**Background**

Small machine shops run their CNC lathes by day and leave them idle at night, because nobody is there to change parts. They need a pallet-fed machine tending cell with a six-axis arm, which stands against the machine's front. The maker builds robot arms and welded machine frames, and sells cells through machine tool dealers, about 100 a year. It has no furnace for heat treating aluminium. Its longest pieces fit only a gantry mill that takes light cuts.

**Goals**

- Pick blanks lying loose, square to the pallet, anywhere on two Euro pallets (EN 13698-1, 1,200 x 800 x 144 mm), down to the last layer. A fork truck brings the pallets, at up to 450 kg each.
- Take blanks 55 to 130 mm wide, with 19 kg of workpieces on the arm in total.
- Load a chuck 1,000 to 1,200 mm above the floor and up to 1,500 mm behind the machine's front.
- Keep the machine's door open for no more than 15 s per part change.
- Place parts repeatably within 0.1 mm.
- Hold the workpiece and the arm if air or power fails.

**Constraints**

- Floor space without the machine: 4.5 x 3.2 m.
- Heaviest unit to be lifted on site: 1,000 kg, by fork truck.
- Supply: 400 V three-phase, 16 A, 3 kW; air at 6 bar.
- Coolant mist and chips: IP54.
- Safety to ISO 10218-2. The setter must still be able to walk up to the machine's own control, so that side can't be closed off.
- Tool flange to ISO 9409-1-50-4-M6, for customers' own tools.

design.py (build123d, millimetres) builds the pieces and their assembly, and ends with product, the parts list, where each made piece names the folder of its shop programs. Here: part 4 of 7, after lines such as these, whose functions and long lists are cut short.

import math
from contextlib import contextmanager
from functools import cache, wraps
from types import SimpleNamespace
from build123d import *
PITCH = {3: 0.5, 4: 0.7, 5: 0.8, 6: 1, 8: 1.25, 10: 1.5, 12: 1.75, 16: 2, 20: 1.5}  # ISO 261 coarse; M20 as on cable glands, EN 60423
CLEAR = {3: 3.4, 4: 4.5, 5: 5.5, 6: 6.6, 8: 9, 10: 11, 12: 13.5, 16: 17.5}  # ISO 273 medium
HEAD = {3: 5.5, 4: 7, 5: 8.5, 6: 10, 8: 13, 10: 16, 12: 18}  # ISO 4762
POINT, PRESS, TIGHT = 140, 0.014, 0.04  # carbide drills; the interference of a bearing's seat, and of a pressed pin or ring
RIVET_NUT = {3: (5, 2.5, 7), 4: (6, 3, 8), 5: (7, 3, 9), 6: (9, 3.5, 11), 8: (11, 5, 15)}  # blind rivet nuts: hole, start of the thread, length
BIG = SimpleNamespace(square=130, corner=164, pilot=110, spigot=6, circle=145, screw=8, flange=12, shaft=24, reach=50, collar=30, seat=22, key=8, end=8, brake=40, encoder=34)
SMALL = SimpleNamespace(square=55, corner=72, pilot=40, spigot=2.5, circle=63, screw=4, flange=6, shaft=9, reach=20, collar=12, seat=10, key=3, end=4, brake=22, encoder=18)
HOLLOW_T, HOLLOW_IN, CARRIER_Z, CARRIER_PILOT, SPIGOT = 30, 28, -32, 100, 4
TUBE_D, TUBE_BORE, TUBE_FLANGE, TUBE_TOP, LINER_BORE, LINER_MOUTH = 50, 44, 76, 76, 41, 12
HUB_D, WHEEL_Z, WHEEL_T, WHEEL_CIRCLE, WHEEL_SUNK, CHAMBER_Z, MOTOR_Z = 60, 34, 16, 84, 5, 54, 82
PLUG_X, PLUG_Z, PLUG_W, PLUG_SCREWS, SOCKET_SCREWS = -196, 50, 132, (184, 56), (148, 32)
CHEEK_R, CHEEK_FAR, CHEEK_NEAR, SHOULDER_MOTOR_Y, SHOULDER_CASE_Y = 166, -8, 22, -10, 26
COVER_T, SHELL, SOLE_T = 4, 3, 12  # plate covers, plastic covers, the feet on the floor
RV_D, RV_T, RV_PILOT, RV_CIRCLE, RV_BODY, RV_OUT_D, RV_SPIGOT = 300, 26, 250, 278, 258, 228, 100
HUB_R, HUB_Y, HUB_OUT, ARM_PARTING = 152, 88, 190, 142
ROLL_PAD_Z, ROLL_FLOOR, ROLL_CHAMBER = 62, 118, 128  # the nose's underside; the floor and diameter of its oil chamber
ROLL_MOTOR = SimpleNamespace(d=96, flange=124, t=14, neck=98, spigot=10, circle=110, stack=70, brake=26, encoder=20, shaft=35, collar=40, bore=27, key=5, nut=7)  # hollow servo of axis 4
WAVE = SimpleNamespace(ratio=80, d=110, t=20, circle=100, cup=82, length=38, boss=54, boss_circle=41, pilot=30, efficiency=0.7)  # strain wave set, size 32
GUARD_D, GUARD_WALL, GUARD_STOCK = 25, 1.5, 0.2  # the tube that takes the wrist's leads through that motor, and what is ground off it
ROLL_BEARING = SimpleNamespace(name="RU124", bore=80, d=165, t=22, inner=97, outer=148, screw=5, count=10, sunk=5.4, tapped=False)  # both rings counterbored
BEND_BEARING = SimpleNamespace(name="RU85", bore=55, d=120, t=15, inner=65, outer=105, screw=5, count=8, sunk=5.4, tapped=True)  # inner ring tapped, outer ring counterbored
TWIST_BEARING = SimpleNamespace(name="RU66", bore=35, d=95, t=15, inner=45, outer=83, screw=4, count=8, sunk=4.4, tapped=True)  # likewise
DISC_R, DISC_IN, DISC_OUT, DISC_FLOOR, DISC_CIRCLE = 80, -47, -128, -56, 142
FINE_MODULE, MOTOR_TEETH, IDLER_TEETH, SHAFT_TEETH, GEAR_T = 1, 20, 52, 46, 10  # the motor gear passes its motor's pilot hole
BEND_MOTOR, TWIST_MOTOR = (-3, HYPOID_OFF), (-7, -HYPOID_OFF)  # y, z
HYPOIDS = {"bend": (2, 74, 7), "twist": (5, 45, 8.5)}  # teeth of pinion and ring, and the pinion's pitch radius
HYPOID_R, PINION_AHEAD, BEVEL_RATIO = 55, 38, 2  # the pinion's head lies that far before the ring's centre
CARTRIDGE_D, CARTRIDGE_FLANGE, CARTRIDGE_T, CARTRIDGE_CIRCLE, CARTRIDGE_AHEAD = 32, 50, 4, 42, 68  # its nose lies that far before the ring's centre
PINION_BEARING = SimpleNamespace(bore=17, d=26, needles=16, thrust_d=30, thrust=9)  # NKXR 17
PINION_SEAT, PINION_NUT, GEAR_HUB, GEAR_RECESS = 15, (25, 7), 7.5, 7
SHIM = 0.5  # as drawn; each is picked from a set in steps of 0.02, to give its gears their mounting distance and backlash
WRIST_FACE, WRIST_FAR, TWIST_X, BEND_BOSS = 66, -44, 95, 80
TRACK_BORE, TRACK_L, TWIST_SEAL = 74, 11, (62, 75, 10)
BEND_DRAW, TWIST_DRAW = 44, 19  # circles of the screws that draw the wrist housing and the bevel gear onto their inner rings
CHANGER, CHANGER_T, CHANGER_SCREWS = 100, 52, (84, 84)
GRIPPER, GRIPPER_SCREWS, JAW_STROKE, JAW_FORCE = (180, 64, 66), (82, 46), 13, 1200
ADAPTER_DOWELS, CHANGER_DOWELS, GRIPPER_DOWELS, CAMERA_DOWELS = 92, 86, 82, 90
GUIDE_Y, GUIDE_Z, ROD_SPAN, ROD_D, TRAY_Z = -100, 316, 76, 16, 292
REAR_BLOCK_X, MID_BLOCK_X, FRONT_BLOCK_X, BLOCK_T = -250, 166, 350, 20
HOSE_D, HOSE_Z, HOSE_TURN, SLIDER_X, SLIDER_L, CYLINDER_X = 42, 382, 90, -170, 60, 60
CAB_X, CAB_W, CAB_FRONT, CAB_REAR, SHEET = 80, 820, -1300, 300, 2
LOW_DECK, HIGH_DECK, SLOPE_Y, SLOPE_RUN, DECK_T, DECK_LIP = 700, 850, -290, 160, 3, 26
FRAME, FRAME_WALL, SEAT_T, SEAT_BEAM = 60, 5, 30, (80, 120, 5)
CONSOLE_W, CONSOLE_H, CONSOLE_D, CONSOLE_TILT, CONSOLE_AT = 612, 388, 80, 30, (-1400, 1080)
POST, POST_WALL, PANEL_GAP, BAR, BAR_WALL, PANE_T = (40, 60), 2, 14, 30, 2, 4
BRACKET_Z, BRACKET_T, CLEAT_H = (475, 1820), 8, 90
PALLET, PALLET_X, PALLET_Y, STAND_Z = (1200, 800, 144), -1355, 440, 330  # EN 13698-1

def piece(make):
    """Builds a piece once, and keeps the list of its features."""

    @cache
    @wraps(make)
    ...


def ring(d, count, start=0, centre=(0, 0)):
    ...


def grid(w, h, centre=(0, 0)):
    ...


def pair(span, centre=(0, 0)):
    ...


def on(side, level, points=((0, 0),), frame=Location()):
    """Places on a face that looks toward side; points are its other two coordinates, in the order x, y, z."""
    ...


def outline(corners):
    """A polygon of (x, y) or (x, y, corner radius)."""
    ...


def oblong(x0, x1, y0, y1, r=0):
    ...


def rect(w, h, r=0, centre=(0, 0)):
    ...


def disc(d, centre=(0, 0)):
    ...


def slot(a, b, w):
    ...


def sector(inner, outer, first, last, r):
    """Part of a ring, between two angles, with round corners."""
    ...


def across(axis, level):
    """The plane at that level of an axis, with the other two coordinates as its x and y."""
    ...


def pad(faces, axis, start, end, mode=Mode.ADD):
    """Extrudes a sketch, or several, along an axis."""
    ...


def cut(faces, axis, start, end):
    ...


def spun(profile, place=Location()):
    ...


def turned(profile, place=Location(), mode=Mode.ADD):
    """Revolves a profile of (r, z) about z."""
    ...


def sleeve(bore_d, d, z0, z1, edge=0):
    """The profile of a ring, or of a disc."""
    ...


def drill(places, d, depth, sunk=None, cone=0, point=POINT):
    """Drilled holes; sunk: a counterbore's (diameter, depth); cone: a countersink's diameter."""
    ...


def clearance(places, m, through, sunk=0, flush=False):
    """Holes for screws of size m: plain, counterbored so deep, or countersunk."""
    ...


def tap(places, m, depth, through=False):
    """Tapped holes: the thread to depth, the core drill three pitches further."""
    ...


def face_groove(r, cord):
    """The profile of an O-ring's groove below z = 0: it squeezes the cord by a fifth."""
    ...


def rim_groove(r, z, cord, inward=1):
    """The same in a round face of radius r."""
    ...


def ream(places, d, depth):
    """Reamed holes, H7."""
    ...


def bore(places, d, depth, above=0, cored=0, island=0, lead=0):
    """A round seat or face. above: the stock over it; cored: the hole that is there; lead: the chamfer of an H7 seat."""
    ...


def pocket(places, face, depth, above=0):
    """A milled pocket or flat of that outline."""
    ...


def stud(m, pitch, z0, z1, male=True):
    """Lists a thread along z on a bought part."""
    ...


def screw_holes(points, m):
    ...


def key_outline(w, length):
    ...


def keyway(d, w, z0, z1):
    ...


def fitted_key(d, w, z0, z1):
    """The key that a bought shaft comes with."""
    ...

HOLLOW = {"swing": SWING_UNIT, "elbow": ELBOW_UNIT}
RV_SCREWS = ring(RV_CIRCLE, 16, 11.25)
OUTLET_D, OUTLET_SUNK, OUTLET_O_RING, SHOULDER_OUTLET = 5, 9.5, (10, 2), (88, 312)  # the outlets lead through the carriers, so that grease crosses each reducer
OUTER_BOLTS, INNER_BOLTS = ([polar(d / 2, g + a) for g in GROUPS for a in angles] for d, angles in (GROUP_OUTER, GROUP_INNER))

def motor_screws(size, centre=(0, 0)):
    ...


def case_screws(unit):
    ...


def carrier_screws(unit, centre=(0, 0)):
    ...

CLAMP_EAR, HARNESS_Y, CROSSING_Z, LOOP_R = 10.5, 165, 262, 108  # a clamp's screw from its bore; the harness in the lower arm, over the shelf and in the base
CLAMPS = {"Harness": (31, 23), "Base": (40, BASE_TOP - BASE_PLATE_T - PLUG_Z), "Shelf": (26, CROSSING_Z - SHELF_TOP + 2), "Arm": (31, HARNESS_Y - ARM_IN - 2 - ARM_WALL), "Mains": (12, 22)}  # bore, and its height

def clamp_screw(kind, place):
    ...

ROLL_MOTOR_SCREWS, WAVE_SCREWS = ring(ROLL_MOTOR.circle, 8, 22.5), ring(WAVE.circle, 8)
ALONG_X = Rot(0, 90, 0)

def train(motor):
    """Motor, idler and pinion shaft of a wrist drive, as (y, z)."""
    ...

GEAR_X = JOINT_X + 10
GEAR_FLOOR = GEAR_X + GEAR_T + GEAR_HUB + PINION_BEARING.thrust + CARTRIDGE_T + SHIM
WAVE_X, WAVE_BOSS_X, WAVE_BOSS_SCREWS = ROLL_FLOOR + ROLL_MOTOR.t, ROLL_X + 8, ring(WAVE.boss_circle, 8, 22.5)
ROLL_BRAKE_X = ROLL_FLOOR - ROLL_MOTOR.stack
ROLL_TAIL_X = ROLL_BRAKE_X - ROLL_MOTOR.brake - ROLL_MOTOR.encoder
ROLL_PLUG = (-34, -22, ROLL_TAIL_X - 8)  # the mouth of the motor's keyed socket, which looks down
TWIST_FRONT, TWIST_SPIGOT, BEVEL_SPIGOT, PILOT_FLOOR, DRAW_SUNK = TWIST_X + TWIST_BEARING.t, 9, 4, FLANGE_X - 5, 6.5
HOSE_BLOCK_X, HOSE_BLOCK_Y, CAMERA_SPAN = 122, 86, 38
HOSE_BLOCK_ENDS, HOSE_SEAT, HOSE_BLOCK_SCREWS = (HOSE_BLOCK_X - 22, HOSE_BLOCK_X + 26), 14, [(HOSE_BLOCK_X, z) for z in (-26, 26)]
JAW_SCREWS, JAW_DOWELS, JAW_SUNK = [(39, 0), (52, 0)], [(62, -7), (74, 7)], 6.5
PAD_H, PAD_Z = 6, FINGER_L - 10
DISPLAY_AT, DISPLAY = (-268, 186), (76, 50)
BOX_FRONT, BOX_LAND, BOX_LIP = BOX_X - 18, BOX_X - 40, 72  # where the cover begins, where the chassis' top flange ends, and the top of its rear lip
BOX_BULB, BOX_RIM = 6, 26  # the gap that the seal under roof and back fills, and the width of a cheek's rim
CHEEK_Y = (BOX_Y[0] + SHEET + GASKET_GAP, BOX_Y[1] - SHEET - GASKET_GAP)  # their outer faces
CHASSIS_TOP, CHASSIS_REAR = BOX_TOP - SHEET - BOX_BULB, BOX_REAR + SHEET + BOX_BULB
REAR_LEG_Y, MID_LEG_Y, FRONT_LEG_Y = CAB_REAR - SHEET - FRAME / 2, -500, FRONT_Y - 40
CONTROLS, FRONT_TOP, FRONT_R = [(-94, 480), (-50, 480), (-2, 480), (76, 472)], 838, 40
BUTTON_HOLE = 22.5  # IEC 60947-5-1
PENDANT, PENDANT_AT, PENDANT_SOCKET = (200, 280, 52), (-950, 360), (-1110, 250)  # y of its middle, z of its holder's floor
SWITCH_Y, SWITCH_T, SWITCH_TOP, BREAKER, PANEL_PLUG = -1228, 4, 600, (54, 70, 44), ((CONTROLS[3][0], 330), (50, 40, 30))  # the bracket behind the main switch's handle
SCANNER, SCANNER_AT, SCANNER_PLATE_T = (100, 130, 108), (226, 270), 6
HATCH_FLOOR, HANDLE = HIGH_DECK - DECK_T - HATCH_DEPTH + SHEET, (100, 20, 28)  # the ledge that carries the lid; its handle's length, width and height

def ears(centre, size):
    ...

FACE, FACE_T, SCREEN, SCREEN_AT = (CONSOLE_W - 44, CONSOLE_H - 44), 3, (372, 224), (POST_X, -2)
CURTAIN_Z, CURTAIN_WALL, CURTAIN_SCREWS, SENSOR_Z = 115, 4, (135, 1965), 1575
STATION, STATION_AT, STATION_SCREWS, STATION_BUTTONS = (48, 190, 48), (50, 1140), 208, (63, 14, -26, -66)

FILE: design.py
# ================================================================ bought parts
@piece
def make_screw(standard, m, length):
    d, high = {"ISO4762": (HEAD.get(m, 24), m), "ISO7380": (10.5 if m == 6 else 1.9 * m if m < 6 else 1.75 * m, 0.55 * m), "ISO10642": (2.24 * m, 0), "ISO4017": (m, 0.625 * m)}[standard]
    head = {"ISO4762": [(m / 2, 0), (d / 2, 0), (d / 2, high, m / 12)], "ISO7380": [(m / 2, 0), (d / 2, 0), (d / 2, high / 6), (0.4 * d, 0.65 * high), (0.24 * d, high)], "ISO10642": [(m / 2, (m - d) / 2), (d / 2, 0)], "ISO4017": [(m / 2, high)]}[standard]
    with BuildPart() as screw:
        add(spun([(0, -length), (m / 2, -length, min(0.12 * m, 0.6)), *head, (0, high)]))
        if standard == "ISO4017":
            pad(outline(ring(1.5 * m / math.cos(math.pi / 6), 6)), "Z", 0, high)
        else:
            cut(outline(ring(m * (0.9 if standard == "ISO4762" else 0.7), 6)), "Z", high - 0.4 * m, high)
    return screw.part


@piece
def make_ring(bore_d, d, t):
    """Washers, dowels and bearing rings."""
    with BuildPart() as washer:
        turned(sleeve(bore_d, d, 0, t))
    return washer.part


def race(bore_d, d):
    return bore_d + 0.32 * (d - bore_d)


@piece
def make_o_ring(inside, cord):
    with BuildPart() as o_ring:
        Torus((inside + cord) / 2, cord / 2)
    return o_ring.part


@piece
def make_grease_nipple():
    """DIN 71412 A."""
    with BuildPart() as nipple:
        turned([(0, -8), (4, -8), (4, 0), (2.2, 4), (2.2, 6.5), (3.25, 8), (2.2, 10.5), (0, 10.5)])
        pad(outline(ring(10.4, 6)), "Z", 0, 4)
        stud(8, PITCH[8], 0, -8)
    return nipple.part


@piece
def make_oil_plug(m=8):
    with BuildPart() as plug:
        turned([(0, -9), (m / 2, -9, 0.6), (m / 2, -1), (0, -1)])
        cut(outline(ring(0.575 * m, 6)), "Z", -5, -1)
        stud(m, PITCH[m], -1, -9)
    return plug.part


@piece
def make_hose_nipple():
    with BuildPart() as nipple:
        turned([(3.5, -12), (6, -12), (6, 0), (5, 5), (5, 25, 1), (3.5, 25)])
        pad(outline(ring(19.6, 6)) - disc(7), "Z", 0, 5)
        stud(12, PITCH[12], 0, -12)
    return nipple.part


@piece
def make_pane_screw():
    with BuildPart() as screw:
        turned([(0, -12), (2.5, -12, 0.6), (2.5, 0), (5.9, 0), (5.9, 1), (4.6, 1), (3.7, 2.1), (2.3, 2.75), (0, 2.75)])
        cut(outline(ring(3.5, 6)), "Z", 0.9, 2.75)
        stud(5, PITCH[5], 0, -12)
    return screw.part


@piece
def make_harness_clamp(kind):
    """The lower arm's has a nut on its foot."""
    (bore_d, high), foot = CLAMPS[kind], clamp_screw(kind, Location())
    with BuildPart() as clamp:
        r = bore_d / 2
        pad([disc(bore_d + 4, (0, high)), oblong(r, r + 2, 0, high), oblong(r, r + CLAMP_EAR + 8, 0, 2)], "Y", -8, 8)
        cut(disc(bore_d, (0, high)), "Y", -8, 8)
        if kind == "Arm":
            pad(foot * disc(12), "Z", 2, 7)
            tap([foot * FLIP], 6, 7, through=True)
        else:
            clearance([foot * Pos(0, 0, 2)], 6, 2)
    return clamp.part


@piece
def make_grommet(w, h, t, leads=None):
    """For a hole w x h, round if they are equal, in a wall from z = -t to 0; open, or with a membrane that these leads (x, y, d) pierce."""
    shape = lambda more: disc(w + more) if w == h else rect(w + more, h + more, 20 + more / 2)
    with BuildPart() as grommet:
        pad(shape(0.4 if leads else 0), "Z", -t, 0)  # one that seals is tight in its hole
        pad(shape(3), "Z", 0, 2)
        pad(shape(3), "Z", -t - 2, -t)
        cut(shape(-6), "Z", -t - 2, 2 if leads is None else 0)
        if leads:
            cut([disc(d, (x, y)) for x, y, d in leads], "Z", 0, 2)
    return grommet.part


@piece
def make_front_seal():
    """Clips onto the front panel's top edge; the deck squeezes its bulb."""
    end = FRONT_LEG_Y - FRAME / 2 - 1
    plan = lambda out: outline([(-CAB_W / 2 - out, end), (-CAB_W / 2 - out, CAB_FRONT - out, FRONT_R + out), (CAB_W / 2 + out, CAB_FRONT - out, FRONT_R + out), (CAB_W / 2 + out, end)])
    with BuildPart() as strip:
        pad(plan(3) - plan(-SHEET - 3), "Z", FRONT_TOP - 8, HIGH_DECK - DECK_T + 1.5)
        cut(plan(-0.1) - plan(0.1 - SHEET), "Z", FRONT_TOP - 8, FRONT_TOP)
    return strip.part


@piece
def make_box_seal():
    """Clips onto the rim of the valve box's opening, in one closed loop; the cover's roof and back squeeze its bulb."""
    (y0, y1), front, foot = CHEEK_Y, BOX_LAND + 12, BOX_LIP - 12
    corner = lambda out, r, x=front, z=foot: outline([(x, CHASSIS_TOP + out), (CHASSIS_REAR - out, CHASSIS_TOP + out, r), (CHASSIS_REAR - out, z), (x, z)])
    with BuildPart() as loop:
        pad(corner(BOX_BULB + 1.5, 6) - corner(-6, 2), "Y", y0 - 1.2, y1 + 1.2)
        cut(corner(BOX_BULB + 2, 2, BOX_LAND - 2, BOX_LIP + 2), "Y", y0 + 8, y1 - 8)
        for y in (y0, y1 - SHEET):
            cut(corner(0, 2 * SHEET), "Y", y + 0.1, y + SHEET - 0.1)
        cut([oblong(BOX_LAND, front, CHASSIS_TOP - SHEET, CHASSIS_TOP), oblong(CHASSIS_REAR, CHASSIS_REAR + SHEET, foot, BOX_LIP)], "Y", y0 + 1, y1 - 1)
    return loop.part


@piece
def make_cover_seal():
    """It lies on the turret's shelf, z = 0, along the motor cover's lower edge, which squeezes it by a third"""
    path = lambda out: outline([(-155.5 - out, CHEEK_FAR), (-146 - out, -190 - out / 2, 8 + out), (-132 - out / 2, -204 - out, 8 + out), (129 + out, -204 - out, 8 + out), (139 + out, CHEEK_FAR)])
    with BuildPart() as strip:
        pad(path(5) - path(-5), "Z", 0, 17)
    return strip.part


@piece
def make_seam_strip(length):
    with BuildPart() as strip:
        pad(outline([(-5, 0), (-0.5, 0), (-0.5, -DECK_T), (0.5, -DECK_T), (0.5, 0), (5, 0), (4, 1.5), (-4, 1.5)]), "X", 0, length)
    return strip.part


@piece
def make_lip_seal(shaft, d, t, squeeze=0.5):
    """DIN 3760; squeeze: how far its free lip stands inside the shaft."""
    with BuildPart() as seal:
        turned([(shaft / 2 + 1, 0), (d / 2, 0), (d / 2, t), (d / 2 - 1.2, t), (d / 2 - 1.2, 1.5), (shaft / 2 + 2, 1.5), (shaft / 2 + 1.4, t - 1), (shaft / 2 - squeeze, t - 1.5), (shaft / 2 - squeeze, t - 2)])
    return seal.part


def octagon(square):
    a, b = square / 2, 0.19 * square
    return outline([(a, -b), (a, b), (b, a), (-b, a), (-a, b), (-a, -b), (-b, -a), (b, -a)])


MOTORS, MOTOR_O_RINGS = {"big": BIG, "small": SMALL}, {"big": (116, 2), "small": (44, 1.5)}
PILOT_CORD, HOLLOW_O_RING_Z, TUBE_O_RING_Z, RV_O_RING_Z = 2, 8, -20, -3.5

@piece
def make_stator(frame, stack):
    m = MOTORS[frame]
    with BuildPart() as stator:
        pad(rect(m.square, m.square) & disc(m.corner), "Z", -m.flange, 0)
        pad(disc(m.pilot - 0.02), "Z", 0, m.spigot)
        pad(octagon(m.square), "Z", -stack, -m.flange)
        cut(disc(m.collar + 0.1), "Z", -stack, m.spigot)
        cut(disc(m.square / 2), "Z", m.flange - stack, -m.flange)
        cut(screw_holes(motor_screws(m), m.screw), "Z", -m.flange, 0)
        turned(face_groove(sum(MOTOR_O_RINGS[frame]) / 2, MOTOR_O_RINGS[frame][1]), mode=Mode.SUBTRACT)
    return stator.part


@piece
def make_rotor(frame, stack):
    m = MOTORS[frame]
    collar, core, tail = m.collar / 2, m.square / 4 - 0.6, 3 - stack - m.brake
    with BuildPart() as rotor:
        turned([(0, tail), (collar, tail), (collar, m.flange - stack + 0.1), (core, m.flange - stack + 0.1), (core, -m.flange - 0.1), (collar, -m.flange - 0.1), (collar, m.reach - m.seat), (m.shaft / 2, m.reach - m.seat), (m.shaft / 2, m.reach - 0.5, 0.3), (0, m.reach - 0.5)])
        fitted_key(m.shaft, m.key, m.reach - m.seat + 1, m.reach - 1.5)
        tap(on("+Z", m.reach - 0.5), m.end, 2.5 * m.end)
    return rotor.part


@piece
def make_brake(frame):
    m = MOTORS[frame]
    with BuildPart() as brake:
        pad(octagon(m.square - 2), "Z", -m.brake, 0)
        cut(disc(m.collar + 0.4), "Z", -m.brake, 0)
    return brake.part


PLUG_REACH = {"big": (62, -BIG.encoder / 2), "small": (0, -SMALL.encoder - 12)}  # x, z of the keyed plug's end


@piece
def make_encoder(frame):
    m, (x, z) = MOTORS[frame], PLUG_REACH[frame]
    with BuildPart() as encoder:
        turned([(0, -m.encoder), (0.35 * m.square, -m.encoder, m.encoder / 6), (0.35 * m.square, 0), (0.3 * m.square, 0), (0.3 * m.square, -m.encoder / 3), (0, -m.encoder / 3)])
        if x:
            pad(rect(26, 24, 5, (0, z)), "X", 0.3 * m.square, x)
        else:
            pad(rect(18, 14, 4), "Z", z, -m.encoder)
    return encoder.part


@piece
def make_hollow_case(axis):
    unit = HOLLOW[axis]
    inside, rib, pilot = unit.carrier / 2 + 8, unit.carrier / 2 - 6, unit.pilot / 2 - 0.07
    with BuildPart() as case:
        turned([(inside, -HOLLOW_T), (unit.d / 2, -HOLLOW_T, 1), (unit.d / 2, 0), (pilot, 0), (pilot, HOLLOW_IN, 1), (inside, HOLLOW_IN), (inside, 10), (rib, 10), (rib, -7), (inside, -7)])
        clearance(on("-Z", -HOLLOW_T, case_screws(unit)), 8, HOLLOW_T, sunk=9)
        turned(rim_groove(unit.pilot / 2, HOLLOW_O_RING_Z, PILOT_CORD), mode=Mode.SUBTRACT)
    return case.part


def carrier_way(face, depth, reach):
    """The grease's way from the cycloid discs to a carrier's output face, with the groove of its O-ring."""
    drill([face], OUTLET_D, depth)
    drill(on("+X", reach, [(0, -depth)], face), OUTLET_D, reach)
    turned(face_groove(sum(OUTLET_O_RING) / 2, OUTLET_O_RING[1]), face, Mode.SUBTRACT)


@piece
def make_hollow_carrier(axis):
    r, z = HOLLOW[axis].carrier / 2, CARRIER_Z
    with BuildPart() as carrier:
        turned([(TUBE_FLANGE / 2, z - SPIGOT + 0.2), (CARRIER_PILOT / 2 - 0.02, z - SPIGOT + 0.2), (CARRIER_PILOT / 2 - 0.02, z), (r, z), (r, -7.1), (r - 6.1, -7.1), (r - 6.1, 10.1), (r, 10.1), (r, HOLLOW_IN - 0.2), (36.5, HOLLOW_IN - 0.2), (36.5, -6.2),
                (TUBE_D / 2 + 0.1, -6.2), (TUBE_D / 2 + 0.1, z), (TUBE_FLANGE / 2, z)])
        tap(on("-Z", z, carrier_screws(HOLLOW[axis])), 10, 19.5)
        carrier_way(on("-Z", z, [(HOLLOW[axis].carrier_circle / 2, 0)])[0], 28, 6)
        turned(rim_groove(TUBE_D / 2, TUBE_O_RING_Z, PILOT_CORD, -1), mode=Mode.SUBTRACT)
    return carrier.part


@piece
def make_hollow_input():
    with BuildPart() as hub:
        turned([(26.5, -6), (36.4, -6), (36.4, HOLLOW_IN), (50, HOLLOW_IN), (50, WHEEL_Z), (HUB_D / 2, WHEEL_Z), (HUB_D / 2, CHAMBER_Z - 2), ((HUB_D + PRESS) / 2, CHAMBER_Z - 1), ((HUB_D + PRESS) / 2, CHAMBER_Z + 10, 0.5), (26.5, CHAMBER_Z + 10)])
        tap(on("+Z", WHEEL_Z, ring(WHEEL_CIRCLE, 6)), 5, WHEEL_Z - HOLLOW_IN, through=True)
    return hub.part


RV_OUT, RV_MOTOR = HUB_Y - SHOULDER_CASE_Y, SHOULDER_MOTOR_Y - SHOULDER_CASE_Y
RV_OUTLET = Rot(0, 0, -SHOULDER_OUTLET[1]) * Pos(SHOULDER_OUTLET[0], 0, RV_OUT)


@piece
def make_shoulder_case():
    inside, pilot = RV_OUT_D / 2 + 9, RV_PILOT / 2 - 0.08
    with BuildPart() as case:
        turned([(RV_OUT_D / 2 + 1, -7), (pilot, -7, 1), (pilot, 0), (RV_D / 2, 0), (RV_D / 2, RV_T, 1), (RV_BODY / 2, RV_T), (RV_BODY / 2, RV_OUT - 4, 1), (inside, RV_OUT - 4), (inside, 32), (100, 32), (100, 14), (inside, 14), (inside, 0), (RV_OUT_D / 2 + 1, 0)])
        clearance(on("+Z", RV_T, RV_SCREWS), 8, RV_T, sunk=9)
        turned(rim_groove(RV_PILOT / 2, RV_O_RING_Z, PILOT_CORD), mode=Mode.SUBTRACT)
    return case.part


@piece
def make_shoulder_carrier():
    r = RV_OUT_D / 2
    with BuildPart() as carrier:
        turned([(22.1, -5), (r, -5), (r, 13.9), (99.9, 13.9), (99.9, 32.1), (r, 32.1), (r, RV_OUT), (RV_SPIGOT / 2 - 0.02, RV_OUT), (RV_SPIGOT / 2 - 0.02, RV_OUT + SPIGOT), (0, RV_OUT + SPIGOT), (0, 52.1), (27, 52.1), (27, 39.9), (22.1, 39.9)])
        tap(on("+Z", RV_OUT, [(x, -z) for x, z in OUTER_BOLTS]), 10, 21)
        tap(on("+Z", RV_OUT, [(x, -z) for x, z in INNER_BOLTS]), 12, 23)
        carrier_way(RV_OUTLET, 34, 12)
    return carrier.part


@piece
def make_shoulder_input():
    seat = RV_MOTOR + BIG.reach - BIG.seat
    with BuildPart() as gear:
        turned([(BIG.shaft / 2, seat), (22, seat), (22, 40), (26.5, 40), (26.5, 52), (0, 52), (0, seat + BIG.seat + 1), (BIG.shaft / 2, seat + BIG.seat + 1)])
        keyway(BIG.shaft, BIG.key, seat, seat + BIG.seat + 1)
    return gear.part


CROSSED = {"roll": ROLL_BEARING, "bend": BEND_BEARING, "twist": TWIST_BEARING}


@piece
def make_crossed_ring(axis, outer):
    """One ring of a crossed roller bearing; the rollers' vee is drawn on the inner one."""
    b = CROSSED[axis]
    middle = (b.inner + b.outer) / 4 + (0.5 if outer else -0.5) - 1.5 * (axis == "bend")
    vee = [(middle, b.t), (middle, b.t / 2 + 3.5 + 0.5 * (not outer)), (middle + 4 - 0.9 * outer, b.t / 2), (middle, b.t / 2 - 3.5 - 0.5 * (not outer)), (middle, 0)]
    holes = on("+Z", b.t, ring(b.outer if outer else b.inner, b.count, 180 / b.count))
    with BuildPart() as part:
        turned([((b.d if outer else b.bore) / 2, 0, 0.4), ((b.d if outer else b.bore) / 2, b.t, 0.4), *vee])
        if b.tapped and not outer:
            tap(holes, b.screw, b.t, through=True)
        else:
            clearance(holes, b.screw, b.t, sunk=b.sunk)
    return part.part


# The hypoid and bevel pairs are bought lapped; their teeth are left out
BEND_FACE = train(BEND_MOTOR)[2][0] + HYPOIDS["bend"][2] + 1
TWIST_FACE = train(TWIST_MOTOR)[2][0] - HYPOIDS["twist"][2] - 1
BEND_BACK = DISC_FLOOR - BEND_BEARING.t
CROSS_END, CROSS_SHOULDER = TWIST_FACE - 10, DISC_FLOOR + 2
PINION_GEAR = GEAR_X - GEAR_FLOOR + SHIM  # from its cartridge's flange
PINION_KEY, CROSS_KEY, CROSS_KEY_L = PINION_GEAR + (GEAR_RECESS + GEAR_T + GEAR_HUB) / 2, CROSS_END + 24, 40
CROSS_SEAT = WRIST_FACE - 18


ROLL_O_RING_X, GENERATOR_X = ROLL_FLOOR - ROLL_MOTOR.spigot / 2, (WAVE_X + 2, WAVE_X + WAVE.t - 2)


@piece
def make_roll_stator():
    """z is the forearm's x, as in the other parts of this motor and its reducer."""
    m = ROLL_MOTOR
    neck, neck_x = m.neck / 2 - 0.07, ROLL_FLOOR - m.spigot
    with BuildPart() as stator:
        turned([(m.collar / 2 + 0.05, ROLL_BRAKE_X), (m.d / 2, ROLL_BRAKE_X, 1), (m.d / 2, neck_x), (neck, neck_x, 0.5), (neck, ROLL_FLOOR),
                (m.flange / 2 - 0.02, ROLL_FLOOR, 0.8), (m.flange / 2 - 0.02, WAVE_X + 2, 0.5), (WAVE.d / 2 + 0.02, WAVE_X + 2), (WAVE.d / 2 + 0.02, WAVE_X),
                (m.collar / 2 + 0.05, WAVE_X), (m.collar / 2 + 0.05, ROLL_FLOOR), (29, ROLL_FLOOR), (29, ROLL_BRAKE_X + 10), (m.collar / 2 + 0.05, ROLL_BRAKE_X + 10)])
        turned(rim_groove(m.neck / 2, ROLL_O_RING_X, PILOT_CORD), mode=Mode.SUBTRACT)
        clearance(on("+Z", WAVE_X + 2, ROLL_MOTOR_SCREWS), 5, m.t + 2, sunk=8)
        tap(on("+Z", WAVE_X, WAVE_SCREWS), 5, 11)
    return stator.part


@piece
def make_roll_rotor():
    m, (seat, nut) = ROLL_MOTOR, GENERATOR_X
    collar, tail, end = m.collar / 2, ROLL_TAIL_X + 9, nut + m.nut + 2
    with BuildPart() as rotor:
        turned([(m.bore / 2, tail), (collar, tail), (collar, ROLL_BRAKE_X + 10.1), (28.4, ROLL_BRAKE_X + 10.1), (28.4, ROLL_FLOOR - 0.1), (collar, ROLL_FLOOR - 0.1), (collar, seat), (m.shaft / 2, seat), (m.shaft / 2, end, 0.5), (m.bore / 2, end)])
        fitted_key(m.shaft, m.key, seat + 1, nut - 4)
        stud(m.shaft, 1.5, nut - 3, end)
    return rotor.part


@piece
def make_roll_encoder():
    """With the seat of the guard tube's seal, and the motor's socket."""
    m, (x, y, z) = ROLL_MOTOR, ROLL_PLUG
    with BuildPart() as encoder:
        turned([(17.5, ROLL_TAIL_X), (m.d / 2 - 1, ROLL_TAIL_X, 2), (m.d / 2 - 1, ROLL_TAIL_X + m.encoder), (m.collar / 2 + 0.2, ROLL_TAIL_X + m.encoder), (m.collar / 2 + 0.2, ROLL_TAIL_X + 8), (17.5, ROLL_TAIL_X + 8)])
        pad(oblong(x - 7, x + 7, y, 8, 3), "Z", z - 8, ROLL_TAIL_X)
    return encoder.part


@piece
def make_circular_spline():
    with BuildPart() as spline:
        turned(sleeve(WAVE.cup + 0.4, WAVE.d, WAVE_X, WAVE_X + WAVE.t, 0.5))
        clearance(on("+Z", WAVE_X + WAVE.t, WAVE_SCREWS), 5, WAVE.t)
    return spline.part


@piece
def make_flexspline():
    r, floor, way = WAVE.cup / 2, WAVE_X + WAVE.length, GUARD_D / 2 + 0.5
    with BuildPart() as cup:
        turned([(r - 1, WAVE_X + 2), (r, WAVE_X + 2), (r, floor, 1), (WAVE.boss / 2, floor), (WAVE.boss / 2, WAVE_BOSS_X, 0.5), (WAVE.pilot / 2, WAVE_BOSS_X), (WAVE.pilot / 2, WAVE_BOSS_X + 2.5, 0.4), (way, WAVE_BOSS_X + 2.5),
                (way, floor - 4), (WAVE.boss / 2, floor - 4), (WAVE.boss / 2, floor - 1.5), (r - 1, floor - 1.5)])
        tap(on("+Z", WAVE_BOSS_X, WAVE_BOSS_SCREWS), 6, WAVE_BOSS_X - floor + 4, through=True)
    return cup.part


@piece
def make_wave_generator():
    with BuildPart() as generator:
        turned(sleeve(ROLL_MOTOR.shaft + 0.02, WAVE.cup - 2.2, *GENERATOR_X, 0.5))
        keyway(ROLL_MOTOR.shaft, ROLL_MOTOR.key, *GENERATOR_X)
    return generator.part


@piece
def make_generator_nut():
    m = ROLL_MOTOR
    with BuildPart() as nut:
        turned(sleeve(m.shaft, m.shaft + 13, 0, m.nut, 0.5))
        cut([Rot(0, 0, 90 * k) * oblong(m.shaft / 2 + 4.5, m.shaft, -2.5, 2.5) for k in range(4)], "Z", 0, m.nut)
        stud(m.shaft, 1.5, 0, m.nut, male=False)
    return nut.part


@piece
def make_bend_ring():
    """z is the wrist's y."""
    back = BEND_BACK - SHIM
    with BuildPart() as gear:
        turned([(15, BEND_BACK - 5), (38, BEND_BACK - 5), (39, BEND_FACE), (HYPOID_R, BEND_FACE), (HYPOID_R, BEND_BACK - 1), (39, BEND_BACK - 1), (39, back), (BEND_BEARING.bore / 2, back), (BEND_BEARING.bore / 2, BEND_BACK + 6, 0.5), (15, BEND_BACK + 6)])
        clearance(on("-Z", BEND_BACK - 5, ring(BEND_BEARING.inner, BEND_BEARING.count, 22.5)), BEND_BEARING.screw, 5)
        clearance(on("-Z", BEND_BACK - 5, ring(BEND_DRAW, BEND_BEARING.count)), BEND_BEARING.screw, 11)
    return gear.part


@piece
def make_twist_ring():
    end = CROSS_SHOULDER - 9 - SHIM
    with BuildPart() as gear:
        turned([(7.5, CROSS_END), (HYPOID_R, CROSS_END), (HYPOID_R, TWIST_FACE), (39, TWIST_FACE), (38, TWIST_FACE - 3), (14, TWIST_FACE - 3), (14, end - 3), (10.3, end), (7.5, end)])
        keyway(15, 5, CROSS_END, end)
    return gear.part


@piece
def make_hypoid_pinion(length, r):
    """z from its cartridge's flange; r: its pitch radius; the needles run on its hardened shaft."""
    b, nut, head = PINION_BEARING, PINION_GEAR + GEAR_RECESS, length + CARTRIDGE_AHEAD - PINION_AHEAD
    tail, journal, collar = nut - PINION_NUT[1] - 1.5, 0.5 - CARTRIDGE_T - b.thrust, length + b.thrust
    with BuildPart() as pinion:
        turned([(0, tail), (PINION_SEAT / 2, tail, 0.5), (PINION_SEAT / 2, journal), (b.bore / 2 - 0.005, journal, 0.5), (b.bore / 2 - 0.005, collar), (14, collar), (14, collar + 4, 0.5), (r + 1.5, collar + 4), (r + 0.5, collar + 6),
                (r + 0.5, head - 9), (r - 0.5, head + 9, 1), (0, head + 9)])
        pocket(on("+X", PINION_SEAT / 2, [(0, PINION_KEY)]), key_outline(5, 10), 3)
        stud(PINION_SEAT, 1, tail, nut + 1)
    return pinion.part


@piece
def make_pinion_bearing():
    """Needle ring, housing washer and thrust rollers; z = 0 is the face that bears on the cartridge."""
    b = PINION_BEARING
    with BuildPart() as needles:
        turned([(b.bore / 2 + 0.02, -b.needles), (b.d / 2, -b.needles, 0.3), (b.d / 2, 0), (b.thrust_d / 2, 0), (b.thrust_d / 2, b.thrust - 3.02), (b.bore / 2 + 0.02, b.thrust - 3.02)])
    return needles.part


@piece
def make_shaft_nut():
    d, t = PINION_NUT
    with BuildPart() as nut:
        turned(sleeve(PINION_SEAT, d, 0, t, 0.4))
        cut([Rot(0, 0, a) * rect(4, 4, 0, (d / 2, 0)) for a in range(0, 360, 90)], "Z", 0, t)
        stud(PINION_SEAT, 1, 0, t, male=False)
    return nut.part


@piece
def make_bevel_pinion():
    """The cross shaft through axis 5; z is the wrist's y."""
    far, near, end = CROSS_SHOULDER + SHIM, CROSS_SEAT - SHIM, CROSS_SEAT + 11.5
    with BuildPart() as shaft:
        turned([(0, CROSS_END + 0.5), (7.5, CROSS_END + 0.5, 0.5), (7.5, far), (9.5, far), (9.5, 25), (12.3, 25), (17.8, 36), (17.8, 39), (13, 43), (13, near), (10, near), (10, end, 0.5), (0, end)])
        pocket(on("+X", 7.5, [(0, CROSS_KEY)]), key_outline(5, CROSS_KEY_L), 3)
        tap(on("-Z", CROSS_END + 0.5), 6, 14)
        tap(on("+Z", end), 6, 14)
    return shaft.part


@piece
def make_bevel_gear():
    """Screws through the tool flange draw its hub onto the bearing; the hub is the ground track of the seal."""
    face, hub, spigot, end = TWIST_X - SHIM, TWIST_SEAL[0] / 2, TWIST_BEARING.bore / 2, TWIST_X + BEVEL_SPIGOT
    with BuildPart() as gear:
        turned([(15, 13.4), (25, 13.4), (36.5, 19.2), (36.5, 24), (22, 30), (18, 36), (18, 72), (hub, 80), (hub, face - 3), (hub - 1.5, face), (spigot, face), (spigot, end, 0.5), (0, end), (0, 72), (12, 72), (12, 24), (15, 24)])
        tap(on("+Z", end, ring(TWIST_DRAW, 4)), 6, 18)
    return gear.part


@piece
def make_key(w, length):
    """DIN 6885 A; z = 0 is the shaft's surface."""
    with BuildPart() as key:
        pad(key_outline(w, length), "Z", -0.6 * w, 0.4 * w)
    return key.part


@piece
def make_diamond_pin(d, length, seat):
    """Round where it is pressed in; beyond that two narrow lands along x, ground to e8, so it only clocks what the round dowel locates."""
    r, head, land, waist = (d + PRESS) / 2, d / 2 - 0.015, 0.05 * d, 0.42 * d
    with BuildPart() as pin:
        turned([(0, 0), (r, 0, 0.5), (r, seat), (head, seat), (head, length, 0.5), (0, length)])
        cut([outline([(-r, side * land), (0, side * waist), (r, side * land), (r + 1, side * d), (-r - 1, side * d)]) for side in (1, -1)], "Z", seat, length)
    return pin.part


@piece
def make_buffer(d, height):
    """A rubber buffer on a steel plate, with its M10 stud."""
    with BuildPart() as buffer:
        turned([(0, -12), (5, -12), (5, 0), (d / 2, 0), (d / 2, height, 3), (0, height)])
        stud(10, PITCH[10], 0, -12)
    return buffer.part


@piece
def make_unit(w, h, deep, screws, m, t=3):
    """A boxed device with a base flange for its screws."""
    xs, ys = [abs(p[0]) for p in screws], [abs(p[1]) for p in screws]
    with BuildPart() as unit:
        pad(rect(max(w, 2 * max(xs) + 3 * m), max(h * 0.6, 2 * max(ys) + 3 * m), 2), "Z", 0, t)
        pad(rect(w, h, min(w, h) / 14), "Z", 0, deep)
        cut(screw_holes(screws, m), "Z", 0, t)
    return unit.part


def make_eared(w, h, deep, m=5):
    return make_unit(w, h, deep, tuple(ears((0, 0), (w, h))), m)


@piece
def make_base_socket():
    with BuildPart() as socket:
        pad(rect(SOCKET_SCREWS[0] + 10, 44, 3), "Z", 0, 3)
        pad(rect(PLUG_W, 38, 5), "Z", -14, 26)
        pad(rect(PLUG_W + 2, 42, 8), "Z", 26, 62)  # the hood of the controller's cable
        cut(screw_holes(grid(*SOCKET_SCREWS), 4), "Z", 0, 3)
    return socket.part


CHANGER_FLANK, CHANGER_PORTS = (CHANGER + 4) / 2 * math.cos(math.radians(22.5)), pair(22, (0, 17))
CHANGER_WAIST, CHANGER_SPLIT, CHANGER_LID = CHANGER - 16, 25, 14  # across its levers' seats, where its halves part, and its tool plate


@piece
def make_changer():
    """The half on the bracket, with the air ports."""
    with BuildPart() as changer:
        pad(rect(CHANGER, CHANGER, 8), "Z", 0, 9)
        pad(outline(ring(CHANGER + 4, 8, 22.5)) & rect(CHANGER_WAIST, CHANGER), "Z", 9, CHANGER_SPLIT)
        clearance(on("+Z", 9, grid(*CHANGER_SCREWS)), 6, 9, sunk=3)
        ream(on("-Z", 0, ring(CHANGER_DOWELS, 4)[:2]), 5, 9)
        cut([Rot(0, 0, a) * slot(*pair(2, (CHANGER_DOWELS / 2, 0)), 5) for a in (180, 270)], "Z", 0, 9)  # the second dowel stands in a slot
        for side, y in (("+Y", 1), ("-Y", -1)):
            tap(on(side, y * CHANGER_FLANK, CHANGER_PORTS), 5, 6)
    return changer.part


@piece
def make_changer_plate():
    """The half on the gripper."""
    top = CHANGER_T - CHANGER_LID
    with BuildPart() as half:
        pad(outline(ring(CHANGER - 4, 8, 22.5)) & rect(CHANGER_WAIST - 4, CHANGER), "Z", CHANGER_SPLIT, CHANGER_SPLIT + 1.5)
        pad(outline(ring(CHANGER + 4, 8, 22.5)) & rect(CHANGER_WAIST, CHANGER), "Z", CHANGER_SPLIT + 1.5, top)
        pad(outline([(-CHANGER / 2, top), (CHANGER / 2, top), (CHANGER / 2 + 4, top + 4), (CHANGER / 2 + 4, CHANGER_T, 1), (-CHANGER / 2 - 4, CHANGER_T, 1), (-CHANGER / 2 - 4, top + 4)]), "Y", -GRIPPER[1] / 2 - 2, GRIPPER[1] / 2 + 2)
        tap(on("+Z", CHANGER_T, grid(*GRIPPER_SCREWS)), 6, 12)
        ream(on("+Z", CHANGER_T, pair(GRIPPER_DOWELS)), 5, 8)
        for side, y in (("+Y", 1), ("-Y", -1)):
            drill(on(side, y * (GRIPPER[1] / 2 + 2), pair(30, (0, CHANGER_T - 7))), 4, 4, cone=6)  # plugs of the air ways
    return half.part


@piece
def make_changer_lever():
    """A round-backed claw over both halves, with its push catch."""
    x, z0, z1 = CHANGER_WAIST / 2, 10, CHANGER_T - CHANGER_LID - 1
    with BuildPart() as lever:
        pad(outline([(x, z0), (62, z0, 10), (62, z1, 10), (x, z1), (x, z1 - 6), (52, z1 - 6, 4), (52, z0 + 6, 4), (x, z0 + 6)]), "Y", -33, 33)
        pad(rect(24, z1 - z0 - 10, 0, (0, (z0 + z1) / 2)), "X", x, 54)
        bore(on("+X", 62, [(0, (z0 + z1) / 2)]), 13, 3, island=7)
    return lever.part


@piece
def make_air_fitting():
    """Its mouth looks along x."""
    with BuildPart() as fitting:
        turned([(0, -4), (2.5, -4, 0.4), (2.5, 0), (3.5, 0), (3.5, 13, 1), (0, 13)])
        pad(outline(ring(9.2, 6)), "Z", 0, 3)
        add(spun([(0, 0), (4, 0), (4, 11), (3, 11), (3, 12), (4.5, 12), (4.5, 13.5), (2, 13.5), (2, 5), (0, 5)], Pos(0, 0, 8.5) * ALONG_X))
        stud(5, PITCH[5], 0, -4)
    return fitting.part


JAW_X, JAW_Z = (18, 84), GRIPPER[2] - 22


WAIST, SENSOR_AT = 62, (0, 19)  # half the length of the gripper's foot, and the jaw sensor on its end
SENSOR_SCREWS = pair(26, SENSOR_AT)


def jaw_guide(play=0):
    """The section of the multi-tooth guide."""
    teeth = [p for k in range(3) for p in ((15 - play, JAW_Z + 6 * k + play), (15 - play, JAW_Z + 6 * k + 3.5 - play), (11 - play, JAW_Z + 6 * k + 3.5 - play), (11 - play, JAW_Z + 6 * k + 6 + play))]
    flank = [*teeth[:-1], (11 - play, GRIPPER[2] + 2)]
    return outline([*flank, *((-y, z) for y, z in reversed(flank))])


@piece
def make_gripper_body():
    long, wide, high = GRIPPER
    flank = [(WAIST - 6, 0), (WAIST, 8), (WAIST, 28, 2), (long / 2, 28, 1), (long / 2, high, 2)]
    with BuildPart() as body:
        pad(outline([*flank, *((-p[0], *p[1:]) for p in reversed(flank))]), "Y", -wide / 2, wide / 2)
        cut([Pos(side * WAIST, y * wide / 2) * outline(ring(12, 4)) for side in (1, -1) for y in (1, -1)], "Z", 0, 26)  # the piston housing's bevelled corners
        cut(jaw_guide(), "X", -long / 2, long / 2)
        cut(rect(2 * JAW_X[0] - 2, wide - 10, 3), "Z", high - 1.5, high)
        pad(rect(2 * JAW_X[0] - 3, wide - 11, 2.5), "Z", high - 1.5, high)  # the cover over the wedge, with its four screws
        drill(on("+Z", high, grid(22, 42)), 2.5, 0.6, cone=3.5)
        cut([oblong(*sorted((side * 24, side * (40 + JAW_STROKE))), -8, 8) for side in (1, -1)], "Z", JAW_Z - 12, JAW_Z)
        clearance(on("+Z", high, grid(*GRIPPER_SCREWS)), 6, high, sunk=high - 20)
        ream(on("-Z", 0, pair(GRIPPER_DOWELS)), 5, 9)
        tap(on("+X", WAIST, SENSOR_SCREWS) + on("-X", -WAIST, SENSOR_SCREWS), 3, 7)
        for side, y in (("+Y", 1), ("-Y", -1)):
            drill(on(side, y * wide / 2, pair(102, (0, 22))), 5, 8, sunk=(9, 2))  # side mounting holes, with their centring seats
            drill(on(side, y * wide / 2, pair(44, (0, 10))), 5, 2, cone=7)  # plugs of the side air ports
            pocket(on(side, y * wide / 2, [(0, 22)]), rect(4, 46, 1.5), 3)  # the slot for a magnetic switch
            pocket(on(side, y * wide / 2, [(y * 52, 50)]), slot((-16, 0), (16, 0), 15), 0.8)  # the field of its rating plate
        for side, x in (("+X", long / 2), ("-X", -long / 2)):
            drill(on(side, x, [(0, 36)]), 6.6, 12, sunk=(10, 3))  # for an inductive switch
            drill(on(side, x, pair(47, (0, 54))), 3, 4, cone=5)  # grease ports of the guide
    return body.part


@piece
def make_jaw_sensor():
    """In its bracket, under the gripper's shoulder; its lead leaves downward."""
    with BuildPart() as sensor:
        pad(outline([(WAIST, 13), (WAIST + 14, 13, 2), (WAIST + 14, 26), (WAIST, 26)]), "Y", -9, 9)
        pad(slot(*SENSOR_SCREWS, 8), "X", WAIST, WAIST + 3)
        pad(disc(6, (WAIST + 8, 0)), "Z", 8, 13)
        cut(screw_holes(SENSOR_SCREWS, 3), "X", WAIST, WAIST + 3)
    return sensor.part


@piece
def make_base_jaw():
    top = GRIPPER[2] + 2
    with BuildPart() as jaw:
        pad(jaw_guide(0.05), "X", *JAW_X)
        pad(oblong(24, 40, -7.5, 7.5), "Z", JAW_Z - 11, JAW_Z + 1)
        tap(on("+Z", top, JAW_SCREWS), 6, 14)
        ream(on("+Z", top, JAW_DOWELS), 4, 7)
    return jaw.part


@piece
def make_gripper_pad():
    """Its pointed teeth bite the blank both ways."""
    vees = [outline([(k - 1.25, PAD_H), (k, PAD_H - 1.2), (k + 1.25, PAD_H), (k, PAD_H + 1)]) for k in (-4.5, -1.5, 1.5, 4.5)]
    with BuildPart() as insert:
        turned([(0, -10), (3, -10, 0.6), (3, 0), (5, 0), (5, PAD_H), (0, PAD_H)])
        pad(outline(ring(12.7, 6, 30)), "Z", 0, PAD_H - 2)
        cut(vees, "X", -6, 6)
        cut(vees, "Y", -6, 6)
        stud(6, PITCH[6], 0, -10)
    return insert.part


@piece
def make_camera():
    """Looks out from the bracket's flank, square to both grippers."""
    with BuildPart() as camera:
        pad(rect(110, 50, 10), "Z", 0, 34)
        cut([disc(18, (x, 0)) for x in (-CAMERA_SPAN, 0, CAMERA_SPAN)], "Z", 32, 34)
        clearance(on("+Z", 34, pair(CAMERA_SPAN)), 4, 34, sunk=22)
        ream(on("-Z", 0, pair(CAMERA_DOWELS)), 4, 7)
    return camera.part


CYLINDER_END = FRONT_BLOCK_X - BLOCK_T / 2
SLIDER_BACK, SLIDER_FORTH = REAR_BLOCK_X + BLOCK_T / 2 + SLIDER_L / 2 - SLIDER_X, CYLINDER_X - SLIDER_L / 2 - SLIDER_X


@piece
def make_spring_barrel():
    """z is the elbow's x."""
    with BuildPart() as barrel:
        turned([(4.05, CYLINDER_X), (10, CYLINDER_X), (10, CYLINDER_END), (0, CYLINDER_END), (0, CYLINDER_END - 18), (8, CYLINDER_END - 18), (8, CYLINDER_X + 8), (4.05, CYLINDER_X + 8)])
        tap(on("+Z", CYLINDER_END), 8, 12)
    return barrel.part


@piece
def make_spring_rod():
    start, piston = SLIDER_X + SLIDER_L / 2, CYLINDER_X + 9 - SLIDER_BACK
    with BuildPart() as rod:
        turned([(0, start - 16), (4, start - 16), (4, piston), (7.95, piston), (7.95, piston + 10), (0, piston + 10)])
        stud(8, PITCH[8], start, start - 16)
    return rod.part


HOSE_ENDS = (FRONT_BLOCK_X + 22, MID_BLOCK_X + 62)


@piece
def make_hose():
    """The corrugated conduit, as far as it lies on its guide."""
    centre, rib = (SLIDER_X, GUIDE_Y, HOSE_Z), 15
    wall = lambda length: [(16, 0), (19, 0), *(p for k in range(int(length // rib)) for p in ((19, k * rib + 3), (HOSE_D / 2, k * rib + 5), (HOSE_D / 2, k * rib + 12), (19, k * rib + 14))), (19, length), (16, length)]
    with BuildPart() as hose:
        for side, end in zip((1, -1), HOSE_ENDS):
            add(spun(wall(end - SLIDER_X), Pos(SLIDER_X, GUIDE_Y + side * HOSE_TURN, HOSE_Z) * ALONG_X))
        revolve(across("X", SLIDER_X) * (disc(38, (GUIDE_Y + HOSE_TURN, HOSE_Z)) - disc(32, (GUIDE_Y + HOSE_TURN, HOSE_Z))), Axis(centre, (0, 0, 1)), 180)
        add([spun([(17, -6), (HOSE_D / 2, -3.5), (HOSE_D / 2, 3.5), (17, 6)], Pos(centre) * Rot(0, 0, 5 + 10 * k) * Pos(0, HOSE_TURN, 0) * ALONG_X) for k in range(18)])
    return hose.part


@piece
def make_hose_grip():
    """A split rubber sleeve, squeezed into a hose ring; the rib that catches the corrugation is left out."""
    with BuildPart() as grip:
        turned([(HOSE_D / 2 + 0.1, -14), (HOSE_D / 2 + 1.4, -14, 1), (HOSE_D / 2 + 1.4, 18), (27, 18), (27, 28, 1), (HOSE_D / 2 + 0.1, 28)])
    return grip.part


@piece
def make_hose_fitting():
    with BuildPart() as fitting:
        turned([(16, -10), (20, -10), (20, 0), (26, 0), (26, HOSE_SEAT + 2, 1), (HOSE_D / 2, HOSE_SEAT + 2), (HOSE_D / 2, 2), (16, 2)])
        stud(40, 1.5, 0, -10)
    return fitting.part


@piece
def make_display():
    """A pressure regulator whose display clips into a panel."""
    with BuildPart() as display:
        pad(rect(DISPLAY[0] + 10, DISPLAY[1] + 10, 3), "Z", 0, 4)
        pad(rect(*DISPLAY, 1), "Z", -60, 0)
        cut(rect(DISPLAY[0] - 8, DISPLAY[1] - 12, 1), "Z", 3, 4)
    return display.part


@piece
def make_slab(w, h, t, r=0):
    with BuildPart() as slab:
        pad(rect(w, h, r), "Z", 0, t)
    return slab.part


@piece
def make_spacer():
    with BuildPart() as spacer:
        pad(outline(ring(6.3, 6)), "Z", 0, 10)
        pad(disc(3), "Z", -6, 0)
        stud(3, PITCH[3], 0, -6)
        tap(on("+Z", 10), 3, 6)
    return spacer.part


@piece
def make_button(style):
    """For a hole of 22.5, IEC 60947-5-1; z = 0 is the panel's face."""
    head = {"push": [(15, 0), (15, 5, 1), (12, 5), (12, 8, 1), (0, 8)], "key": [(15, 0), (15, 10, 2), (0, 10)], "stop": [(14, 0), (14, 14), (20, 16), (20, 24), (14, 30), (0, 31)], "main": [(27, 0), (27, 10, 2), (0, 10)], "socket": [(15, 0), (15, 3, 1), (0, 3)]}[style]
    with BuildPart() as button:
        turned([(0, -40), (9.5, -40), (9.5, -20), (11, -20), (11, 0), *head])
        stud(22, 1.5, 0, -20)
        if style == "main":  # on a square bezel; short, with a socket for the breaker's shaft
            pad(rect(70, 70, 4), "Z", 0, 6)
            cut(disc(20), "Z", -40, -20)
            cut(rect(6.4, 6.4), "Z", -20, -6)
        if style in ("key", "main"):
            pad(rect(*{"key": (3, 20), "main": (12, 50)}[style], 1.4), "Z", 10, 28)
    return button.part


@piece
def make_ring_nut():
    with BuildPart() as nut:
        pad(outline(ring(31, 8)) - disc(22), "Z", 0, 6)
        stud(22, 1.5, 0, 6, male=False)
    return nut.part


FAN, FAN_STUDS = 130, (134, 134)


@piece
def make_breaker():
    """Its shaft reaches into the handle on the front panel."""
    with BuildPart() as breaker:
        add(make_eared(*BREAKER, 4))
        pad(rect(6, 6), "Z", BREAKER[2], SWITCH_Y - CAB_FRONT - 6)
    return breaker.part

@piece
def make_fan():
    with BuildPart() as fan:
        pad(rect(150, 150, 6), "Z", 0, 3)
        pad(disc(FAN), "Z", 0, 45)
        cut([sector(22, FAN / 2 - 3, a + 4, a + 86, 3) for a in range(0, 360, 90)], "Z", 0, 45)
        cut(screw_holes(grid(*FAN_STUDS), 6), "Z", 0, 3)
    return fan.part


STUD_FOOT, LOCK_T, LUG_T, LUG_L, LUG_D = 1.5, 0.7, 1, 24, 6


@piece
def make_weld_stud():
    with BuildPart() as pin:
        turned([(0, 0), (8, 0), (8, STUD_FOOT), (3, STUD_FOOT), (3, 12, 0.5), (0, 12)])
        stud(6, 1, STUD_FOOT, 12)
    return pin.part


@piece
def make_lug():
    """DIN 46234."""
    with BuildPart() as lug:
        pad(disc(11) + rect(LUG_L - 4, 4, 0, (LUG_L / 2 - 2, 0)) - disc(6.4), "Z", 0, LUG_T)
        pad(disc(LUG_D, (0, LUG_D / 2)), "X", LUG_L / 2, LUG_L)
    return lug.part


@piece
def make_nut():
    """ISO 4032 M6."""
    with BuildPart() as nut:
        pad(outline(ring(11.5, 6)) - disc(6), "Z", 0, 5.2)
    return nut.part


@piece
def make_stop_plate(round_):
    with BuildPart() as legend:
        pad((disc(52) if round_ else rect(60, 60, 3)) - disc(BUTTON_HOLE), "Z", 0, 1)
    return legend.part


@piece
def make_rivet_nut(m):
    """Flush; the bulge behind the wall is left out."""
    d, start, length = RIVET_NUT[m]
    with BuildPart() as nut:
        turned([(m / 2 + 0.2, 0), (d / 2, 0), (d / 2, -length, 0.4), (m / 2, -length), (m / 2, -start), (m / 2 + 0.2, -start)])
        stud(m, PITCH[m], -start, -length, male=False)
    return nut.part


@piece
def make_gland():
    with BuildPart() as gland:
        turned([(6.1, -10), (10, -10), (10, 0), (13, 0), (13, 22), (10, 30), (6.1, 30)])
        pad(outline(ring(30, 6)) - disc(14), "Z", 0, 5)
        stud(20, 1.5, 0, -10)
    return gland.part


@piece
def make_gland_plug():
    with BuildPart() as plug:
        turned([(0, 8), (6.3, 8, 1), (6.3, 30), (8, 30), (8, 32, 0.5), (0, 32)])
    return plug.part


@piece
def make_gland_nut(m):
    with BuildPart() as nut:
        pad(outline(ring(1.2 * m + 5, 6)) - disc(m), "Z", 0, 6)
        stud(m, 1.5, 0, 6, male=False)
    return nut.part


@piece
def make_panel_pc():
    with BuildPart() as screen:
        pad(rect(*SCREEN, 2), "Z", -FACE_T, -1)
        pad(rect(SCREEN[0] + 24, SCREEN[1] + 24, 8), "Z", -40, -FACE_T)
        pad(rect(124, 124, 8), "Z", -CONSOLE_D, -40)
        tap(on("-Z", -CONSOLE_D, grid(100, 100)), 4, 9)
    return screen.part


@piece
def make_anchor(m, grip):
    """Stud, washer and nut."""
    with BuildPart() as anchor:
        turned([(0, 0), (m / 2, 0), (m / 2, grip), (m, grip), (m, grip + 2), (m / 2, grip + 2), (m / 2, grip + 1.3 * m, 1), (0, grip + 1.3 * m)])
        pad(outline(ring(1.8 * m, 6)), "Z", grip + 2, grip + 2 + 0.8 * m)
    return anchor.part


@piece
def make_handle():
    long, wide, high = HANDLE
    with BuildPart() as handle:
        pad(outline([(-long / 2, 0), (18 - long / 2, 0), (20 - long / 2, high - 8, 5), (long / 2 - 20, high - 8, 5), (long / 2 - 18, 0), (long / 2, 0), (long / 2 - 2, high, 7), (2 - long / 2, high, 7)]), "X", -wide / 2, wide / 2)
        tap(on("-Z", 0, ring(long - 18, 2, 90)), 5, 11)
    return handle.part


@piece
def make_post_cap(tower=0):
    """A plug for a tube 40 x 60 x 2; tower: the height of what stands on it. Its gripping ribs are left out."""
    with BuildPart() as cap:
        pad(rect(*POST, 3), "Z", 0, 2)
        pad(rect(POST[0] - 2 * POST_WALL, POST[1] - 2 * POST_WALL, 1), "Z", -16, 0)
        cut(rect(POST[0] - 10, POST[1] - 10, 2), "Z", -16, 0)
        if tower:
            pad(disc(36), "Z", 2, 2 + tower)
            cut(disc(24), "Z", tower - 5, 2 + tower)
            stud(24, 1.5, tower - 5, 2 + tower, male=False)
    return cap.part


@piece
def make_tier(last):
    """Screws into the one below."""
    with BuildPart() as tier:
        turned([(0, -5), (12, -5), (12, 0), (18, 0), (18, 32), *([(0, 32)] if last else [(12, 32), (12, 25), (0, 25)])])
        stud(24, 1.5, 0, -5)
        if not last:
            stud(24, 1.5, 25, 32, male=False)
    return tier.part


@piece
def make_beacon():
    with BuildPart() as lens:
        pad(rect(104, 56, 14, (34, 0)), "Z", 0, 44)
        pad(disc(24), "Z", -5, 0)
        stud(24, 1.5, 0, -5)
    return lens.part


@piece
def make_light_curtain():
    with BuildPart() as stick:
        pad(rect(30, CURTAIN_SCREWS[1] - CURTAIN_SCREWS[0] - 30, 2), "Z", 0, 40)
        pad(rect(24, CURTAIN_SCREWS[1] - CURTAIN_SCREWS[0] + 20, 2), "Z", 0, 3)
        cut([rect(40, 100, 0, (0, sum(CURTAIN_SCREWS) / 2 - z)) for z in BRACKET_Z], "Z", 0, 5)  # clears the housing's screws
        cut([slot(*ring(6, 2, 90, (0, z - sum(CURTAIN_SCREWS) / 2)), CLEAR[4]) for z in CURTAIN_SCREWS], "Z", 0, 3)
    return stick.part


SENSOR_FOOT, SENSOR_BODY, SENSOR_HEAD, SENSOR_PLUGS, SENSOR_PLUG_L = 74, 118, 138, [(0, -12), (0, -36)], 42  # out from the curtain's housing


@piece
def make_sensor_arm():
    """An angle plate with the barrel that the sensor is aimed on; the screws that set its reach show on the fence's side."""
    with BuildPart() as arm:
        pad(rect(40, 100, 2, (-5, 0)), "Z", 0, 3)
        pad(oblong(-50, 50, 0, SENSOR_FOOT), "X", -25, -21)
        cut(screw_holes([(0, -36), (0, 36)], 4), "Z", 0, 3)
        heads = grid(82, 20, (0, 52))
        pad([disc(8, p) for p in heads], "X", -27.5, -25)
        cut([outline(ring(3.5, 6, 0, p)) for p in heads], "X", -27.5, -26)
        turned([(0, 3), (14, 3), (14, 26), (18, 30), (18, 52), (16, 52), (16, 56), (21, 56, 1), (21, SENSOR_FOOT), (0, SENSOR_FOOT)], Pos(2, -10))
    return arm.part


@piece
def make_sensor():
    """A plain body, and a finned, stepped head over its two sockets."""
    with BuildPart() as sensor:
        pad(rect(55, 100, 8, (2.5, 0)), "Z", SENSOR_FOOT, SENSOR_BODY)
        pad(outline([(-47, SENSOR_BODY), (47, SENSOR_BODY), (47, SENSOR_HEAD, 3), (36, SENSOR_HEAD + 4, 3), (24, SENSOR_HEAD + 16, 4), (2, SENSOR_HEAD + 16, 2), (2, SENSOR_HEAD - 4), (-47, SENSOR_HEAD - 4, 3)]), "X", -19, 24)
        for flank in (-19, 21):
            cut([oblong(y - 1.5, y + 1.5, SENSOR_BODY + 3, SENSOR_HEAD + 20) for y in (10, 17, 24, 31)], "X", flank, flank + 3)
    return sensor.part


@piece
def make_sensor_plug():
    """An M12 connector with its coupling nut; z from the sensor's step."""
    with BuildPart() as plug:
        turned([(0, 0), (6, 0), (6, 5), (7.5, 5, 0.5), (7.5, 16, 0.5), (6.5, 16), (6.5, 30), (4.5, 34), (4, SENSOR_PLUG_L), (0, SENSOR_PLUG_L)])
    return plug.part


@piece
def make_scanner():
    w, h, deep = SCANNER
    with BuildPart() as scanner:
        pad(rect(w + 34, 40, 3), "Z", 0, 3)
        pad(rect(w - 40, h, 6), "Z", 0, 14)
        pad(oblong(-w / 2, w / 2, -h / 2, 15, 8), "Z", 0, deep)
        cut(screw_holes(ears((0, 0), SCANNER), 5), "Z", 0, 3)
    return scanner.part


@piece
def make_scanner_hood():
    with BuildPart() as hood:
        turned([(0, 15), (35, 15), (44, SCANNER[1] / 2 - 8), (44, SCANNER[1] / 2, 2), (0, SCANNER[1] / 2)], on("+Y", 0, [(0, SCANNER[2] - 46)])[0])
    return hood.part


@piece
def make_pendant():
    """It stands on y = 0."""
    w, h, deep = PENDANT
    with BuildPart() as pendant:
        pad(oblong(-w / 2, w / 2, 0, h, 20), "Z", 0, deep)
        cut(rect(150, 110, 3, (0, 160)), "Z", deep - 1, deep)  # screen
        pad([rect(16, 12, 2, (22 * i, 72 + 17 * j)) for i in range(-3, 4) for j in (-1, 0, 1)], "Z", deep, deep + 1.5)  # keys
        turned([(0, 0), (11, 0), (11, 8), (16, 10), (16, 18, 3), (0, 18)], Pos(65, h - 35, deep))  # stop button
        pad(rect(60, 24, 6, (h - 56, deep / 2)), "X", -w / 2 - 6, -w / 2)  # enabling switch
    return pendant.part


@piece
def make_station():
    w, h, deep = STATION
    with BuildPart() as box:
        pad(rect(20, STATION_SCREWS + 14, 3), "Z", 0, 3)
        pad(rect(w, h, 5), "Z", 0, deep)
        cut(rect(w - 2 * SHELL, h - 2 * SHELL, 2), "Z", 0, deep - SHELL)
        cut([disc(BUTTON_HOLE, (0, y)) for y in STATION_BUTTONS], "Z", 0, deep)
        cut(screw_holes(ring(STATION_SCREWS, 2, 90), 4), "Z", 0, 3)
        cut(disc(5, (0, 20)), "Y", -h / 2, SHELL - h / 2)
    return box.part


@piece
def make_pallet():
    long, wide, high = PALLET
    stations, runners = (72.5 - long / 2, 0, long / 2 - 72.5), ((50 - wide / 2, 100), (0, 145), (wide / 2 - 50, 100))
    with BuildPart() as pallet:
        pad([rect(long, w, 0, (0, y)) for y, w in runners], "Z", 0, 22)
        pad([rect(145, w, 0, (x, y)) for x in stations for y, w in runners], "Z", 22, high - 44)
        pad([rect(145, wide, 0, (x, 0)) for x in stations], "Z", high - 44, high - 22)
        pad([rect(long, w, 0, (0, y)) for y, w in ((-327.5, 145), (-164, 100), (0, 145), (164, 100), (327.5, 145))], "Z", high - 22, high)
    return pallet.part


# ================================================================ list of pieces
WHITE, BLACK, RED, PALE, DARK = "#e9ebe8 paint", "#17181b paint", "#e0301e paint", "#d5ddd2 paint", "blackened steel"
STEEL, SHEET_STEEL, GEAR_STEEL, TOUGH_STEEL = "mild steel S235", "steel DC01", "case-hardening steel 16MnCr5", "alloy steel 42CrMo4"
IRON, CAST_ALU, ALU, SHEET_ALU = "ductile iron", "aluminium A356", "aluminium 6061-T6", "aluminium 5052-H32"
SHIM_STEEL, EPDM = "stainless steel 304", "rubber EPDM"
PIECES, SHAPES = {}, {}


def made(material, finish, *names):
    for name in names:
        folder = name.lower().replace(" ", "_")
        PIECES[name], SHAPES[name] = {"folder": folder, "material": material, "finish": finish}, globals()["make_" + folder]


def bought(name, text, shape, grams=None, finish="steel", material=None, **more):
    PIECES[name], SHAPES[name] = {"bought": text, "finish": finish, **({"grams": grams} if grams else {}), **({"material": material} if material else {}), **more}, shape
    return name


made(IRON, WHITE, "Base", "Turret")
made(CAST_ALU, WHITE, "Lower arm", "Cable duct", "Elbow housing", "Forearm", "Wrist head", "Wrist housing")
made("ABS", "#e9ebe8 plastic", "Console shell", "Motor cover", "Elbow cover", "Elbow motor cover")
